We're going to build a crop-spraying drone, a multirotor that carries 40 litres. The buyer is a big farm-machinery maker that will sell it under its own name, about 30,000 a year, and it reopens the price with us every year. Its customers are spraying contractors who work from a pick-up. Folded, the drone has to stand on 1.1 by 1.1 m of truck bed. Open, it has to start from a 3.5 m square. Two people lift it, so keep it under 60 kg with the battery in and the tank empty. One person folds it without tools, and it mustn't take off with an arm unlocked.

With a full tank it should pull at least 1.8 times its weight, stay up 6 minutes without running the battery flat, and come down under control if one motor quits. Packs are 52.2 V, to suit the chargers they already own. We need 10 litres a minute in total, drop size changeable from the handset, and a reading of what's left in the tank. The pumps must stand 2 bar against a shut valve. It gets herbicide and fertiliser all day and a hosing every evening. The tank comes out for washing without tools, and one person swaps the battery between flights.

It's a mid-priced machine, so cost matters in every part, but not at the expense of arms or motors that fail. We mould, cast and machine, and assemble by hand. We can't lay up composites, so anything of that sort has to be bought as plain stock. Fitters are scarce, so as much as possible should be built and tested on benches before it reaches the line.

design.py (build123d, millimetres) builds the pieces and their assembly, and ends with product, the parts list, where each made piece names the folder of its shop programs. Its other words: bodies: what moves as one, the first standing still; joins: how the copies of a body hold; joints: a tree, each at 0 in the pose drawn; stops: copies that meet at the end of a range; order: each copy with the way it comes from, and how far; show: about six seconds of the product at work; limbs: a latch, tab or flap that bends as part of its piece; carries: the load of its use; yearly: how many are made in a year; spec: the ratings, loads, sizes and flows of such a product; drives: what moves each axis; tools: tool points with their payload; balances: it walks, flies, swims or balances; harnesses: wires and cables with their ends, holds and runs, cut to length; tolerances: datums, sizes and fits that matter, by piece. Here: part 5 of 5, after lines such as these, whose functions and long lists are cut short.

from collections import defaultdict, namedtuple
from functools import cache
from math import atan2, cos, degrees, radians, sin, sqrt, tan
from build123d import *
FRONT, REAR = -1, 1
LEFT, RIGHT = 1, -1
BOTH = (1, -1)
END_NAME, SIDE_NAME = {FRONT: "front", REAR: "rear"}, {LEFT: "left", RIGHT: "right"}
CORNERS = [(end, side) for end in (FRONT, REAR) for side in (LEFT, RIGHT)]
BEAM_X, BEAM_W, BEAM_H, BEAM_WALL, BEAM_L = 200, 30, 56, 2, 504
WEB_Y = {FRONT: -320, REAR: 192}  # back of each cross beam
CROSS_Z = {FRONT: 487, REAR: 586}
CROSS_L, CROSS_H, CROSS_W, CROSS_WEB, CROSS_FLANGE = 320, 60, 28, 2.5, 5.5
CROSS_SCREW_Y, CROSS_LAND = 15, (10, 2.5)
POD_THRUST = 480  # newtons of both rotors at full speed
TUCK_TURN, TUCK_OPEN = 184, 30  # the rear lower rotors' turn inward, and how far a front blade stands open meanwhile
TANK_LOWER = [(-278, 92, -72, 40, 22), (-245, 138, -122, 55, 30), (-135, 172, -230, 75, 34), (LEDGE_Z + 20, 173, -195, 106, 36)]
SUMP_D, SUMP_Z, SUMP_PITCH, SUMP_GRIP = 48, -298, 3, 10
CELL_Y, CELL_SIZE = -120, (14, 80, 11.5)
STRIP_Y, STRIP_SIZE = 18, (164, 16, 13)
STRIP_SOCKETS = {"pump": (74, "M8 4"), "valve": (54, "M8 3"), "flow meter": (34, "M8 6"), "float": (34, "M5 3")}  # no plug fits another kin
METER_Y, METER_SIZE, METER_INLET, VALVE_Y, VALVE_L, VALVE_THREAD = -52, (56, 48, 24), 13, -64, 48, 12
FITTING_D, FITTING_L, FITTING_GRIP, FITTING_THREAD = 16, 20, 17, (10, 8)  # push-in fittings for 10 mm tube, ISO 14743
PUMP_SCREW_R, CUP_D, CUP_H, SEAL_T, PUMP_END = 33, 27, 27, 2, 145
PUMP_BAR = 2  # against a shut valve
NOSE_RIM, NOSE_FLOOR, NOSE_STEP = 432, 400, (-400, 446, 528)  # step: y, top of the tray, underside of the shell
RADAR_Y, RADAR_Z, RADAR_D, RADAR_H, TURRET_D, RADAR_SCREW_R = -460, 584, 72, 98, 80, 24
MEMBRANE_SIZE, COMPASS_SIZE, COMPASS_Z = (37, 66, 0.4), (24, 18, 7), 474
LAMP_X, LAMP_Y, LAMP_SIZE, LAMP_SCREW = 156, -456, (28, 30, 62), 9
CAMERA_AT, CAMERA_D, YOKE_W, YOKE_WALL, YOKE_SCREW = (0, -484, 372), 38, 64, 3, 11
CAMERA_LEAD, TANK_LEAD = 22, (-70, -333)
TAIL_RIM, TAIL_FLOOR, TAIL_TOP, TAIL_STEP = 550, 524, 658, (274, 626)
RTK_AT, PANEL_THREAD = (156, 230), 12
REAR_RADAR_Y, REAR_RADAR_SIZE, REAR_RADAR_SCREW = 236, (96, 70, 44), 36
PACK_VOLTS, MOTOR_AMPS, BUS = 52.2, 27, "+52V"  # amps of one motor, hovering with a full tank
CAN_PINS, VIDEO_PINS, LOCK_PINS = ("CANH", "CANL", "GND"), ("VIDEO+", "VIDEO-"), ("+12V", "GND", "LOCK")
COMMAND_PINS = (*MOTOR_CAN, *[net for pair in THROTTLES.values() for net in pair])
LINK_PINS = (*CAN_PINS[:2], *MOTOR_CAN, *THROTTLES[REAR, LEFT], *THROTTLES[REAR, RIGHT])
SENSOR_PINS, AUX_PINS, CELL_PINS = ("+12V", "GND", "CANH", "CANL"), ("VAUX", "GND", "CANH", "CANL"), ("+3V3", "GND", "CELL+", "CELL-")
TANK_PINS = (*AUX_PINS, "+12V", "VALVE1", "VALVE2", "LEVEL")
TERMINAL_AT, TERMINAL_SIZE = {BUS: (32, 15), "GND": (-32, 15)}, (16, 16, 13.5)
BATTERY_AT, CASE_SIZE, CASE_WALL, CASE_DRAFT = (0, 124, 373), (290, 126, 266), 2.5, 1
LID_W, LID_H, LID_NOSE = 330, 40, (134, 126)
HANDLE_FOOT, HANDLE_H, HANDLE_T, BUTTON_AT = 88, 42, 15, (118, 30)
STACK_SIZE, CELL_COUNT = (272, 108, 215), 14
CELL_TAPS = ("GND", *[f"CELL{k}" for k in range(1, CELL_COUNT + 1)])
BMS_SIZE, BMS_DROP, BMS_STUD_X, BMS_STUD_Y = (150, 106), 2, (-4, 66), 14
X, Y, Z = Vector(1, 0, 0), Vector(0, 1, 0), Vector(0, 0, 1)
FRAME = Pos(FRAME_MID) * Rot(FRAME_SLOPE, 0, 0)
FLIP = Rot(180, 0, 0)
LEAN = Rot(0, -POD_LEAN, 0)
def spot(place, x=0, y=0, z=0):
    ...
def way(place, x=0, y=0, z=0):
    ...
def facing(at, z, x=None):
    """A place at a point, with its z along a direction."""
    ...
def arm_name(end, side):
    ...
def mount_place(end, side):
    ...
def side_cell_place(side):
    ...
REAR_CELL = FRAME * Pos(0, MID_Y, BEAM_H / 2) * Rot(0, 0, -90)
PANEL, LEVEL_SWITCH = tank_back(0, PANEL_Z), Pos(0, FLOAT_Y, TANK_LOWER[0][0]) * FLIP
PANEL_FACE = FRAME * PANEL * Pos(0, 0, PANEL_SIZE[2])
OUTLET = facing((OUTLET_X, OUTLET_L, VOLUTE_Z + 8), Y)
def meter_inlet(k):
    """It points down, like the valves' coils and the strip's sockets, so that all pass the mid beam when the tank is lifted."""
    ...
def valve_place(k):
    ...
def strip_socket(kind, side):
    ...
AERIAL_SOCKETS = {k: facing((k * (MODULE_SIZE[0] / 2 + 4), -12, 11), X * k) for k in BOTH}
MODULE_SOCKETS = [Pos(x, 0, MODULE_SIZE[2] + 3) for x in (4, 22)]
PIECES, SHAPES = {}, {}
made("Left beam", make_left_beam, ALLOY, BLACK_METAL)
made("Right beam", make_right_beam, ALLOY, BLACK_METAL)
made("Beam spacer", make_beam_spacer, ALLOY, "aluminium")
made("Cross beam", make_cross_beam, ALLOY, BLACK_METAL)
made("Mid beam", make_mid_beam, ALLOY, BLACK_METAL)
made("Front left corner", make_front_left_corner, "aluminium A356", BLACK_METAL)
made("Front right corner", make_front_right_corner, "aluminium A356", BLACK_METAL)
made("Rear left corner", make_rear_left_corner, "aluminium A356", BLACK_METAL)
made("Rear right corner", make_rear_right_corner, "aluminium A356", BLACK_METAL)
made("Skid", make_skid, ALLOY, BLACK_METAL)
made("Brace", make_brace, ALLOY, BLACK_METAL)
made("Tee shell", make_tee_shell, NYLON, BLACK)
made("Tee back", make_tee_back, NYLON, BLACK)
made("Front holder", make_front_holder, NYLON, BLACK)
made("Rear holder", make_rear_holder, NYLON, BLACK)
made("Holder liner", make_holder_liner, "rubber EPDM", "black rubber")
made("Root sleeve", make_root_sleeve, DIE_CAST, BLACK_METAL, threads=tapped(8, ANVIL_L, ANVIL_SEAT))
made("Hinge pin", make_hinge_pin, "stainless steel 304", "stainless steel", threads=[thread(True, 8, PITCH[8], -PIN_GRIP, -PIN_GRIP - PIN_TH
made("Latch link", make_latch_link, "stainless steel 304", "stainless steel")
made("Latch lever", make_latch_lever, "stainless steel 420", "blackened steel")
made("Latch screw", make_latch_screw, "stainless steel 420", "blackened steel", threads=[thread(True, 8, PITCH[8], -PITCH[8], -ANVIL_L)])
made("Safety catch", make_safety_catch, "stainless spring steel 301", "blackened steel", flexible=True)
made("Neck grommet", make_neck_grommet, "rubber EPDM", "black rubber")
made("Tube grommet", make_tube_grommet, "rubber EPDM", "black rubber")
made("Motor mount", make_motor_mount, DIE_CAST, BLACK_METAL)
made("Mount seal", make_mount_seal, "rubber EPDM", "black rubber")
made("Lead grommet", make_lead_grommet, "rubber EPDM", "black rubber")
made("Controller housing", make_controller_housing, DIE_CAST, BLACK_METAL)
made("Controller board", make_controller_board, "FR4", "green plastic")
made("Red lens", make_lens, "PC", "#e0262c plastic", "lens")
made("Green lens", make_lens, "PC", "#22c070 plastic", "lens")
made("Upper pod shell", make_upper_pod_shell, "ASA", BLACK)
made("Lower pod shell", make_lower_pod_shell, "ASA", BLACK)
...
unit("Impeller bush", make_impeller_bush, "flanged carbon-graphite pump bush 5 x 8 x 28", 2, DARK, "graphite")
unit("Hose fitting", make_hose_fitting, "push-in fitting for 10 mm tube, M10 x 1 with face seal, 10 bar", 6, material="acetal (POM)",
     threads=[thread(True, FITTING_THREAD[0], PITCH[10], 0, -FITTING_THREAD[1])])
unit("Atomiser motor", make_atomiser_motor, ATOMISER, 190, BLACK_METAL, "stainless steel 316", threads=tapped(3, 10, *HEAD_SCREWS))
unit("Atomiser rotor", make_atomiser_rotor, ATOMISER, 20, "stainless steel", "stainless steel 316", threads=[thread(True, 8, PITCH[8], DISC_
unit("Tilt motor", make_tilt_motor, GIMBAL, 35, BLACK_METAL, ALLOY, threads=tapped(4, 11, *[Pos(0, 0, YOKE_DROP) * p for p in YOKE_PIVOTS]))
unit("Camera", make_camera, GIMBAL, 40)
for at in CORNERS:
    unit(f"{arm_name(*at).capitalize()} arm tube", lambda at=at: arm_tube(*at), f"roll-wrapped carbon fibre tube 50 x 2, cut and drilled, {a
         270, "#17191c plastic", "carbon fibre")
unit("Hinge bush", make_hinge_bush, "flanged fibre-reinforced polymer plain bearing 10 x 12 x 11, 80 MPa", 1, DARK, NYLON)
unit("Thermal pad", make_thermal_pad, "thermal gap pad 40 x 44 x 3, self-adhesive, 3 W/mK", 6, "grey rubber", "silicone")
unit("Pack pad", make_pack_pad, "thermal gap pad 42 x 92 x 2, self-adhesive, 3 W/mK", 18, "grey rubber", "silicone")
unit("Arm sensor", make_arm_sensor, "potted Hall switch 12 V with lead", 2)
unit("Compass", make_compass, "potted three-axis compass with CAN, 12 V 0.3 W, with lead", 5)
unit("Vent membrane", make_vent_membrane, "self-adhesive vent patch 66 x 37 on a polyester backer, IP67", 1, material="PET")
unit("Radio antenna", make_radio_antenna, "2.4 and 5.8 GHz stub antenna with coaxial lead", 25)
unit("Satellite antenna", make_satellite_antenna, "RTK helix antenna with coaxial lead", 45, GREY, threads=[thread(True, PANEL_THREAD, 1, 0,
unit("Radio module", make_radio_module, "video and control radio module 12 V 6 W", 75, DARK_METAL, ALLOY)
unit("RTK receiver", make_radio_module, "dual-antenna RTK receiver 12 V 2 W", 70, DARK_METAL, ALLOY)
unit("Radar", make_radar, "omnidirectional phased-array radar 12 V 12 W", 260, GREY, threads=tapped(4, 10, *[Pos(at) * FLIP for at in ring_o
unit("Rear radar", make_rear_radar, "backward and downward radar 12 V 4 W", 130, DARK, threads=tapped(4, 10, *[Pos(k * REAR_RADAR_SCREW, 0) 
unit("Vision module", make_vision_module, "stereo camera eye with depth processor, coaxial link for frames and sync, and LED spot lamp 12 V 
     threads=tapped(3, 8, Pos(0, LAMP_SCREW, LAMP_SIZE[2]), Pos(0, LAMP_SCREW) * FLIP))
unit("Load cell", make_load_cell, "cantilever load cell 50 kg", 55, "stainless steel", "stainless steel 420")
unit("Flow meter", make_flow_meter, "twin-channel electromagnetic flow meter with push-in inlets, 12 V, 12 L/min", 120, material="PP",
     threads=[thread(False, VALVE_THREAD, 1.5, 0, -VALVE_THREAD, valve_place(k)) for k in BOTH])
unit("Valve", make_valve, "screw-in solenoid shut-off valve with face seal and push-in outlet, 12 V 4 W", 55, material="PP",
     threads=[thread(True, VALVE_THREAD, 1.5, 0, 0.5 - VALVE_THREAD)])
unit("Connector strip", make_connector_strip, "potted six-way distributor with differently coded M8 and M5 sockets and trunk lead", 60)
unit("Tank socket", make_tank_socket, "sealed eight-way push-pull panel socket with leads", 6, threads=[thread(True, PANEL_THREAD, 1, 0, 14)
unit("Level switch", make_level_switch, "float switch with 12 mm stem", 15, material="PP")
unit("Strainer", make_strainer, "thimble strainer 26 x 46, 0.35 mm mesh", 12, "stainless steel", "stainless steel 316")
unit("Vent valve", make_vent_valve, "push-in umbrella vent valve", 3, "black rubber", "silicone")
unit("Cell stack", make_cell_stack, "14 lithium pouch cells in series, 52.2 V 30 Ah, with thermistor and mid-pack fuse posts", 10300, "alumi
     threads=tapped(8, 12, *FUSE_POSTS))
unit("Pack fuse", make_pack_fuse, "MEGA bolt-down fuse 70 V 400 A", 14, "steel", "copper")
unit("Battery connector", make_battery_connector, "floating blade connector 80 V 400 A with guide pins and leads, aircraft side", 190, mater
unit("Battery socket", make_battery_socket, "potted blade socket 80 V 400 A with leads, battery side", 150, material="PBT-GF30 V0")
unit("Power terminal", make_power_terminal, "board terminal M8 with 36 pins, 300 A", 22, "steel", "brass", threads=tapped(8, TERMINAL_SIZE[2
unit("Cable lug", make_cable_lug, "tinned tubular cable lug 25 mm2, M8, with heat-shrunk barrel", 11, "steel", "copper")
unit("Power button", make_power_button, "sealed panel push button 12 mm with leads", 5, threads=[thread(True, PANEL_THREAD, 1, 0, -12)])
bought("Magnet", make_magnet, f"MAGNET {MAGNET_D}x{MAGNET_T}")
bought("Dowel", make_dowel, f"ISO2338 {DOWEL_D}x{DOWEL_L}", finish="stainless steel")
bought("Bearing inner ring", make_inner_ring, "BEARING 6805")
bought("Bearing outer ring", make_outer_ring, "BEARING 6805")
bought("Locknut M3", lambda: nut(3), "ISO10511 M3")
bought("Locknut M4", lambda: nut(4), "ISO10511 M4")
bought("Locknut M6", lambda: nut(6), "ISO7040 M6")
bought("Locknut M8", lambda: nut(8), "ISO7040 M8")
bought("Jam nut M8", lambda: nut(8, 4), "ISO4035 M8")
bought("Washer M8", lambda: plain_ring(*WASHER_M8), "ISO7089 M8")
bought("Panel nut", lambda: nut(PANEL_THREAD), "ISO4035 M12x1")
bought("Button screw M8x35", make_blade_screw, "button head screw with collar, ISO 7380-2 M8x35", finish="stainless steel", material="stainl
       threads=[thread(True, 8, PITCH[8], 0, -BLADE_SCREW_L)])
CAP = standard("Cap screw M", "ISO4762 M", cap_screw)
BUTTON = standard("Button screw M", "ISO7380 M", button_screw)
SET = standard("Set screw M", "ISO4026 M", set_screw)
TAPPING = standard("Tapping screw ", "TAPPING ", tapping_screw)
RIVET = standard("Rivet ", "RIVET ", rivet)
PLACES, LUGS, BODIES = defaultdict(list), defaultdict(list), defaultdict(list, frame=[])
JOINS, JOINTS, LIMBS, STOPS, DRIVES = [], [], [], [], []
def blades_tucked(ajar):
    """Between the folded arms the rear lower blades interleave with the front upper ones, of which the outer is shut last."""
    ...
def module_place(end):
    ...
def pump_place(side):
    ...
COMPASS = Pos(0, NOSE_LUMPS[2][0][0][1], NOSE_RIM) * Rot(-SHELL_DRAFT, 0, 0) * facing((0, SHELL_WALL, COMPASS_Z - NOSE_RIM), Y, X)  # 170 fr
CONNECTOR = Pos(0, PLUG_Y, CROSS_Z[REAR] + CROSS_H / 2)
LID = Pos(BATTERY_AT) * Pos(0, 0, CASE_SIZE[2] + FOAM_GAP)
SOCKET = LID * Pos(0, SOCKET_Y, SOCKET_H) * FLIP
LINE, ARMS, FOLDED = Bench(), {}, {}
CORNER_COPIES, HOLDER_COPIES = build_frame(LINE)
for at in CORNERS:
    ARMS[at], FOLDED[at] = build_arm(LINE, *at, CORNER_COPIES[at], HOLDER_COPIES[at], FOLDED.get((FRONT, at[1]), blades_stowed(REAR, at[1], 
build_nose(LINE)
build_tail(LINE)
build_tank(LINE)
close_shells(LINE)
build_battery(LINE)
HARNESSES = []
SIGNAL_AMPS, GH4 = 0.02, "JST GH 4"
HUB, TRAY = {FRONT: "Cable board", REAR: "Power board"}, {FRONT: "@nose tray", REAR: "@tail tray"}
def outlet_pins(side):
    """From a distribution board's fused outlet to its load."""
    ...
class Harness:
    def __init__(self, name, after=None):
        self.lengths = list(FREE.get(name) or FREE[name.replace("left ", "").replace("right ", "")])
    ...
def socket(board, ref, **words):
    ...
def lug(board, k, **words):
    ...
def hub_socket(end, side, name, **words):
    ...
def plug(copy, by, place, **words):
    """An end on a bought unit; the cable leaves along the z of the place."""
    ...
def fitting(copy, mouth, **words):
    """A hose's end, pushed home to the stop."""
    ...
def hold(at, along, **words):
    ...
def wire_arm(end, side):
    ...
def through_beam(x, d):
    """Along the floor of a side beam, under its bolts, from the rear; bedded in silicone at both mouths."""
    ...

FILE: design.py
def wire_body():
    half_amps, tail, nose = 4 * MOTOR_AMPS + 4, TRAY[REAR], TRAY[FRONT]
    lead = lambda x: plug("Battery connector-1", "lead", CONNECTOR * Pos(x, 16, 0) * FLIP, after=tail)
    for k, net in zip(BOTH, TERMINAL_AT):
        Harness(f"rear feed {net}", tail).run(lead(12 * k), lug(HUB[REAR], k < 0)).wires([net], "AWG4 silicone", half_amps)
        Harness(f"front feed {net}", "Left beam-1").run(
            lead(34 + 6 * k), (80, 232 - 5 * k, 570), (160, 230 - 5 * k, 563), *through_beam(BEAM_X - 3 - 5 * k, 8.5), (160, -350 + 6 * k, 468),
            (110, -364 + 7 * k, 455), lug(HUB[FRONT], k < 0, fitted_in_place=True, after=nose)).wires([net], "AWG4 silicone", half_amps)
    Harness("battery data", tail).run(lead(-34), socket("Power board", "J4"), cover="twisted").wires(CAN_PINS[:2], "AWG26")
    Harness("CAN link", "Right beam-1").run(socket("Power board", "J3", after=tail), (-160, 240, 564), *through_beam(-BEAM_X, 4), (-150, -354, 468),
                                            socket("Cable board", "J3", after=nose)).cable("9x0.08 screened twisted-pair cable", 4, LINK_PINS)
    Harness("motor commands", nose).run(socket("Cable board", "J4"), socket("Flight board", "J6"), cover="twisted").wires((*COMMAND_PINS, "+12V>RESERVE"), "AWG28")
    Harness("compass", nose).run(socket("Flight board", "J7"), plug("Compass-1", "lead", COMPASS * Pos(0, 0, COMPASS_SIZE[2])), cover="twisted").wires(SENSOR_PINS, "AWG28")
    eyes = [plug(f"Vision module-{k}", "SMA", facing((side * (LAMP_X - LAMP_SIZE[0] / 2), LAMP_Y + 5, NOSE_RIM + 48), X * -side))
            for k, side in enumerate(BOTH, 1)]
    Harness("stereo link", nose).run(*eyes).cable("coax", 1.8)
    for name, copy, place, end, side, after, amps in (
            ("rear radar", "Rear radar-1", Pos(0, REAR_RADAR_Y, TAIL_FLOOR + 3), REAR, LEFT, "Rear radar-1", 0.35),
            ("RTK receiver", "RTK receiver-1", module_place(REAR) * MODULE_SOCKETS[0], REAR, RIGHT, tail, 0.2),
            ("radar", "Radar-1", Pos(0, RADAR_Y, RADAR_Z - 3) * FLIP, FRONT, LEFT, nose, 1),
            ("radio", "Radio module-1", module_place(FRONT) * MODULE_SOCKETS[0], FRONT, RIGHT, nose, 0.5)):
        Harness(name, after).run(hub_socket(end, side, "sensor"), plug(copy, GH4, place), cover="twisted").wires(SENSOR_PINS, "AWG26", amps)
    Harness("video", nose).run(socket("Flight board", "J5"), plug("Radio module-1", "JST GH 2", module_place(FRONT) * MODULE_SOCKETS[1]), cover="twisted").wires(VIDEO_PINS, "AWG28")
    Harness("camera", nose).run(plug("Tilt motor-1", "lead", Pos(CAMERA_AT) * Pos(CAMERA_LEAD, 0, 12)), (CAMERA_LEAD, CAMERA_AT[1], NOSE_FLOOR + 15),
                                socket("Flight board", "J4"), cover="twisted").wires((*SENSOR_PINS, *VIDEO_PINS), "AWG28", 0.35)
    for k, (side, board, amps) in enumerate(((LEFT, "Flight board", 0.4), (RIGHT, "Spray board", 3.8)), 1):
        Harness(f"{board.lower()} feed", nose).run(hub_socket(FRONT, side, "aux"), socket(board, "J1"), cover="twisted").wires(outlet_pins(side), "AWG20 silicone", amps)
        eye = facing((side * (LAMP_X - 8), LAMP_Y + LAMP_SIZE[1] / 2, NOSE_RIM + 30), Y)
        Harness(f"{SIDE_NAME[side]} eye", nose).run(plug(f"Vision module-{k}", "lead", eye), socket("Flight board", f"J{1 + k}"), cover="twisted").wires(SENSOR_PINS, "AWG26", 0.5)
        Harness(f"{SIDE_NAME[side]} satellite antenna", tail).run(
            plug("RTK receiver-1", "SMA", module_place(REAR) * AERIAL_SOCKETS[side]), (side * 85, 232, 610),
            plug(f"Satellite antenna-{k}", "lead", Pos(side * RTK_AT[0], RTK_AT[1], TAIL_TOP - 16) * FLIP)).cable("coax", 1.8)
    over_beam = lambda x: hold((x, WEB_Y[FRONT] - CROSS_SCREW_Y, CROSS_Z[FRONT] + CROSS_H / 2 + 1.6), -Y, by="tape", on="Cross beam-1")
    along_beam = [hold(spot(FRAME, 1.6 + BEAM_W / 2 - BEAM_X, y, 18), way(FRAME, y=-1), by="tape", on="Right beam-1") for y in (60, -140)]
    for k, (cell, route) in enumerate(((side_cell_place(LEFT), [(150, -292, 522), over_beam(60)]), (side_cell_place(RIGHT), [(-150, -292, 526), over_beam(-70)]),
                                       (REAR_CELL, [*along_beam, (-160, -294, 516), over_beam(-90)])), 1):
        Harness(f"load cell {k}", nose).run(plug(f"Load cell-{k}", "lead", cell * facing((0, 8 - CELL_SIZE[1], 3), -Y)), *route, socket("Spray board", f"J{2 + k}")).cable(
            "4x0.08 screened cable", 2.8, CELL_PINS)


def wire_tank():
    inlet, fitted = Pos(*TANK_LEAD, NOSE_FLOOR), "Connector strip-1"
    strip = lambda kind, side: plug(fitted, STRIP_SOCKETS[kind][1], PANEL_FACE * strip_socket(kind, side))
    Harness("tank socket", TRAY[FRONT]).run(plug("Tank socket-1", "lead", inlet * Pos(0, 0, 14)), (-50, -368, 450), socket("Spray board", "J2"), cover="twisted").wires(
        TANK_PINS, "AWG20 silicone", 3.5)
    trunk = plug(fitted, "lead", PANEL_FACE * facing((STRIP_SIZE[0] / 2, STRIP_Y, STRIP_SIZE[2] / 2), X))
    Harness("tank trunk", fitted).run(plug("Tank socket-1", "push-pull 8", inlet * Pos(0, 0, -3) * FLIP, after="@tank"), (-110, -250, 290),
                                      hold(spot(FRAME, -154, -40, -206), way(FRAME, y=1), by="tape", on="Tank-1"), (-155, 25, 352), trunk).cable(
        "8x0.25 cable", 6.6, TANK_PINS, 3.5)
    under_floor = hold(spot(FRAME, 44, 20, TANK_LOWER[0][0] - 1.7), way(FRAME, y=1), by="tape", on="Tank-1")
    Harness("float", fitted).run(plug("Level switch-1", "lead", FRAME * LEVEL_SWITCH * Pos(0, 0, 14)), spot(FRAME * LEVEL_SWITCH, 26, -6, 30), under_floor,
                                 spot(PANEL_FACE, -40, -50, -5), strip("float", LEFT)).cable("2x0.14 cable", 3, ("LEVEL", "GND"))
    Harness("flow meter", fitted).run(plug("Flow meter-1", "lead", PANEL_FACE * Pos(0, VALVE_Y, METER_SIZE[2])), strip("flow meter", RIGHT)).cable(
        "4x0.14 cable", 3.6, SENSOR_PINS, 0.1)
    for k, side in enumerate(BOTH, 1):
        name, pump = SIDE_NAME[side], pump_place(side)
        over_valve = lambda kind: spot(PANEL_FACE, -side * STRIP_SOCKETS[kind][0], VALVE_Y, METER_SIZE[2] + 2)
        Harness(f"{name} pump", fitted).run(plug(f"Pump motor-{k}", "lead", pump * facing((0, 29, PUMP_END - 10), Y)), over_valve("pump"), strip("pump", side)).cable(
            "4x0.14 flexible cable", 4.4, AUX_PINS, 1.75)
        Harness(f"{name} valve", fitted).run(plug(f"Valve-{k}", "lead", PANEL_FACE * valve_place(-side) * facing((36, 0, 16), X)), over_valve("valve"), strip("valve", side)).cable(
            "2x0.14 cable", 3, ("+12V", f"VALVE{k}"), 0.35)
        Harness(f"{name} pump hose", fitted).run(fitting(f"Hose fitting-{k}", pump * OUTLET * Pos(0, 0, FITTING_L)), (side * 35, 110, 190),
                                                 fitting("Flow meter-1", PANEL_FACE * meter_inlet(-side))).hose()


def wire_battery():
    top, half_amps, fitted = Pos(BATTERY_AT) * Pos(0, 0, CASE_WALL + STACK_SIZE[2]), 4 * MOTOR_AMPS + 4, "Cell stack-1"
    cells = lambda x, y: plug("Cell stack-1", "lead", top * Pos(x, y))
    blades = lambda x, z=12: plug("Battery socket-1", "lead", SOCKET * facing((x, 22.6, z), Y))
    for k, side in enumerate(BOTH):
        Harness(f"cells' minus {k + 1}", fitted).run(cells(-110, -side * BMS_STUD_Y), lug("Battery board", k)).wires(["GND"], "AWG4 silicone", half_amps)
        Harness(f"cells' plus {k + 1}", fitted).run(cells(110, -side * BMS_STUD_Y), blades(-14 - 22 * (1 - k))).wires([BUS], "AWG4 silicone", half_amps)
        Harness(f"pack's minus {k + 1}", "Battery socket-1").run(lug("Battery board", 2 + k), blades(14 + 22 * k)).wires(["PACK-"], "AWG4 silicone", half_amps)
    Harness("cell taps", fitted).run(cells(20, -44), socket("Battery board", "J5")).wires(CELL_TAPS, "AWG28")
    Harness("thermistor", fitted).run(cells(-110, -44), socket("Battery board", "J6")).wires(("NTC", "GND"), "AWG28")
    Harness("button", "Battery socket-1").run(plug("Power button-1", "lead", LID * Pos(*BUTTON_AT, LID_H - 18) * FLIP), spot(LID, 50, 30, -6), socket("Battery board", "J7")).wires(
        ("BUTTON", "GND"), "AWG28")
    Harness("pack data", "Battery socket-1").run(socket("Battery board", "J8"), blades(0), cover="twisted").wires(CAN_PINS[:2], "AWG28")


for at in CORNERS:
    wire_arm(*at)
wire_body()
wire_tank()
wire_battery()


def copies(piece):
    return [place * SHAPES[piece]() for place in PLACES[piece]]


if __name__ == "__main__":
    assembly = Compound(children=[
        *copies("Left beam"),  # Left beam
        *copies("Right beam"),  # Right beam
        *copies("Beam spacer"),  # Beam spacer
        *copies("Cross beam"),  # Cross beam
        *copies("Mid beam"),  # Mid beam
        *copies("Front left corner"),  # Front left corner
        *copies("Front right corner"),  # Front right corner
        *copies("Rear left corner"),  # Rear left corner
        *copies("Rear right corner"),  # Rear right corner
        *copies("Skid"),  # Skid
        *copies("Brace"),  # Brace
        *copies("Tee shell"),  # Tee shell
        *copies("Tee back"),  # Tee back
        *copies("Front holder"),  # Front holder
        *copies("Rear holder"),  # Rear holder
        *copies("Holder liner"),  # Holder liner
        *copies("Root sleeve"),  # Root sleeve
        *copies("Hinge pin"),  # Hinge pin
        *copies("Latch link"),  # Latch link
        *copies("Latch lever"),  # Latch lever
        *copies("Latch screw"),  # Latch screw
        *copies("Safety catch"),  # Safety catch
        *copies("Neck grommet"),  # Neck grommet
        *copies("Tube grommet"),  # Tube grommet
        *copies("Motor mount"),  # Motor mount
        *copies("Mount seal"),  # Mount seal
        *copies("Lead grommet"),  # Lead grommet
        *copies("Controller housing"),  # Controller housing
        *copies("Controller board"),  # Controller board
        *copies("Red lens"),  # Red lens
        *copies("Green lens"),  # Green lens
        *copies("Upper pod shell"),  # Upper pod shell
        *copies("Lower pod shell"),  # Lower pod shell
        *copies("Motor base"),  # Motor base
        *copies("Motor shaft"),  # Motor shaft
        *copies("Motor bell"),  # Motor bell
        *copies("Bearing spacer"),  # Bearing spacer
        *copies("Retainer"),  # Retainer
        *copies("Hanger nut"),  # Hanger nut
        *copies("Clamp plate"),  # Clamp plate
        *copies("Blade washer"),  # Blade washer
        *copies("Pivot sleeve"),  # Pivot sleeve
        *copies("CCW blade"),  # CCW blade
        *copies("CW blade"),  # CW blade
        *copies("Spray stalk"),  # Spray stalk
        *copies("Stalk boot"),  # Stalk boot
        *copies("Spray head shell"),  # Spray head shell
        *copies("Spray head back"),  # Spray head back
        *copies("Upper disc"),  # Upper disc
        *copies("Lower disc"),  # Lower disc
        *copies("Tank"),  # Tank
        *copies("Tank seat"),  # Tank seat
        *copies("Tank cap"),  # Tank cap
        *copies("Cap gasket"),  # Cap gasket
        *copies("Meter panel"),  # Meter panel
        *copies("Switch grommet"),  # Switch grommet
        *copies("Pump tee"),  # Pump tee
        *copies("Sump gasket"),  # Sump gasket
        *copies("Filter cap"),  # Filter cap
        *copies("Filter gasket"),  # Filter gasket
        *copies("Sump collar"),  # Sump collar
        *copies("Pump collar"),  # Pump collar
        *copies("Union gasket"),  # Union gasket
        *copies("Volute"),  # Volute
        *copies("Pump seal"),  # Pump seal
        *copies("Separating cup"),  # Separating cup
        *copies("Impeller"),  # Impeller
        *copies("Nose shell"),  # Nose shell
        *copies("Nose tray"),  # Nose tray
        *copies("Camera yoke"),  # Camera yoke
        *copies("Tail cover"),  # Tail cover
        *copies("Tail tray"),  # Tail tray
        *copies("Cable board"),  # Cable board
        *copies("Power board"),  # Power board
        *copies("Flight board"),  # Flight board
        *copies("Spray board"),  # Spray board
        *copies("Battery board"),  # Battery board
        *copies("Battery case"),  # Battery case
        *copies("Battery lid"),  # Battery lid
        *copies("Lid gasket"),  # Lid gasket
        *copies("Sink gasket"),  # Sink gasket
        *copies("Heat sink"),  # Heat sink
        *copies("Battery handle"),  # Battery handle
        *copies("Battery guide"),  # Battery guide
        *copies("Stator"),  # Stator
        *copies("Magnet ring"),  # Magnet ring
        *copies("Pump motor"),  # Pump motor
        *copies("Pump rotor"),  # Pump rotor
        *copies("Impeller magnet"),  # Impeller magnet
        *copies("Spindle"),  # Spindle
        *copies("Impeller bush"),  # Impeller bush
        *copies("Hose fitting"),  # Hose fitting
        *copies("Atomiser motor"),  # Atomiser motor
        *copies("Atomiser rotor"),  # Atomiser rotor
        *copies("Tilt motor"),  # Tilt motor
        *copies("Camera"),  # Camera
        *copies("Front left arm tube"),  # Front left arm tube
        *copies("Front right arm tube"),  # Front right arm tube
        *copies("Rear left arm tube"),  # Rear left arm tube
        *copies("Rear right arm tube"),  # Rear right arm tube
        *copies("Hinge bush"),  # Hinge bush
        *copies("Thermal pad"),  # Thermal pad
        *copies("Pack pad"),  # Pack pad
        *copies("Arm sensor"),  # Arm sensor
        *copies("Compass"),  # Compass
        *copies("Vent membrane"),  # Vent membrane
        *copies("Radio antenna"),  # Radio antenna
        *copies("Satellite antenna"),  # Satellite antenna
        *copies("Radio module"),  # Radio module
        *copies("RTK receiver"),  # RTK receiver
        *copies("Radar"),  # Radar
        *copies("Rear radar"),  # Rear radar
        *copies("Vision module"),  # Vision module
        *copies("Load cell"),  # Load cell
        *copies("Flow meter"),  # Flow meter
        *copies("Valve"),  # Valve
        *copies("Connector strip"),  # Connector strip
        *copies("Tank socket"),  # Tank socket
        *copies("Level switch"),  # Level switch
        *copies("Strainer"),  # Strainer
        *copies("Vent valve"),  # Vent valve
        *copies("Cell stack"),  # Cell stack
        *copies("Pack fuse"),  # Pack fuse
        *copies("Battery connector"),  # Battery connector
        *copies("Battery socket"),  # Battery socket
        *copies("Power terminal"),  # Power terminal
        *copies("Cable lug"),  # Cable lug
        *copies("Power button"),  # Power button
        *copies("Magnet"),  # Magnet
        *copies("Dowel"),  # Dowel
        *copies("Bearing inner ring"),  # Bearing inner ring
        *copies("Bearing outer ring"),  # Bearing outer ring
        *copies("Locknut M3"),  # Locknut M3
        *copies("Locknut M4"),  # Locknut M4
        *copies("Locknut M6"),  # Locknut M6
        *copies("Locknut M8"),  # Locknut M8
        *copies("Jam nut M8"),  # Jam nut M8
        *copies("Washer M8"),  # Washer M8
        *copies("Panel nut"),  # Panel nut
        *copies("Cap screw M4x45"),  # Cap screw M4x45
        *copies("Cap screw M4x35"),  # Cap screw M4x35
        *copies("Cap screw M6x50"),  # Cap screw M6x50
        *copies("Cap screw M6x12"),  # Cap screw M6x12
        *copies("Cap screw M5x45"),  # Cap screw M5x45
        *copies("Cap screw M5x10"),  # Cap screw M5x10
        *copies("Tapping screw 4.8x50"),  # Tapping screw 4.8x50
        *copies("Cap screw M4x10"),  # Cap screw M4x10
        *copies("Button screw M4x8"),  # Button screw M4x8
        *copies("Button screw M5x8"),  # Button screw M5x8
        *copies("Cap screw M5x12"),  # Cap screw M5x12
        *copies("Cap screw M3x12"),  # Cap screw M3x12
        *copies("Rivet 6x20.3"),  # Rivet 6x20.3
        *copies("Button screw M3x6"),  # Button screw M3x6
        *copies("Button screw M8x35"),  # Button screw M8x35
        *copies("Set screw M5x6"),  # Set screw M5x6
        *copies("Button screw M3x8"),  # Button screw M3x8
        *copies("Cap screw M2.5x5"),  # Cap screw M2.5x5
        *copies("Tapping screw 2.9x9.5"),  # Tapping screw 2.9x9.5
        *copies("Button screw M8x12"),  # Button screw M8x12
        *copies("Cap screw M4x8"),  # Cap screw M4x8
        *copies("Cap screw M3x16"),  # Cap screw M3x16
        *copies("Tapping screw 3.5x13"),  # Tapping screw 3.5x13
    ])

SPINNING = [drive["joint"] for drive in DRIVES if drive["joint"] != "camera tilt"]
STOWED = FOLDED[REAR, LEFT] | FOLDED[REAR, RIGHT] | blades_tucked(TUCK_OPEN)

product = {
    "name": "Coaxial crop-spraying drone",
    "yearly": 30000,
    "pieces": PIECES,
    "bodies": BODIES,
    "joins": JOINS,
    "joints": sorted(JOINTS, key=lambda joint: (joint["on"] != "frame", "blade" in joint["name"])),
    "limbs": LIMBS,
    "stops": STOPS,
    "drives": DRIVES,
    "balances": True,
    "tools": [{"on": "Tank-1", "at": spot(FRAME, y=-49, z=-16), "payload_kg": 40}],  # the middle of the liquid
    "carries": [{"on": ["Tank-1"], "newtons": 400}],
    "tolerances": {"together": [[f"{SIDE_NAME[side].capitalize()} beam", f"{arm_name(end, side).capitalize()} corner"] for end, side in CORNERS]},
    "harnesses": HARNESSES,
    "order": LINE.steps,
    "show": [{"move": {name: 360 for name in SPINNING if "rotor" in name}, "seconds": 1},
             {"move": {**{name: 1440 for name in SPINNING}, "camera tilt": 80}, "light": True, "seconds": 2.5, "steady": True},
             {"move": {**{name: 1800 + STOWED.get(name, 0) for name in SPINNING}, "camera tilt": 0}, "seconds": 1.2},
             *[{"move": {name: value for name, value in STOWED.items() if name.endswith(endings)}, "seconds": seconds} for endings, seconds in (
                 (("blade A", "blade B", "catch"), 0.6), ("lever", 0.3), ("link", 0.3), (("front left arm", "front right arm"), 0.8), (("rear left arm", "rear right arm"), 0.8))],
             {"move": {name: 1800 + STOWED[name] - TUCK_TURN for name in ("rear left lower rotor", "rear right lower rotor")}, "seconds": 0.6},
             {"move": blades_tucked(0), "seconds": 0.3}],
    "spec": {"grams": 50000, "volts": PACK_VOLTS,
             "loads": [*[{"on": f"Motor mount-{k}", "newtons": POD_THRUST, "way": way(mount_place(*at) * LEAN, z=1), "at": mount_place(*at).position}
                         for k, at in enumerate(CORNERS, 1) if at[1] == LEFT],
                       {"in": "Volute-1", "bar": PUMP_BAR}],  # the right side is the left's mirror image
             "flows": [{"of": "water", "bar": PUMP_BAR, "in": spot(FRAME, z=SUMP_Z + 10), "out": spot(pump_place(side) * OUTLET, z=-3)} for side in BOTH]},
}
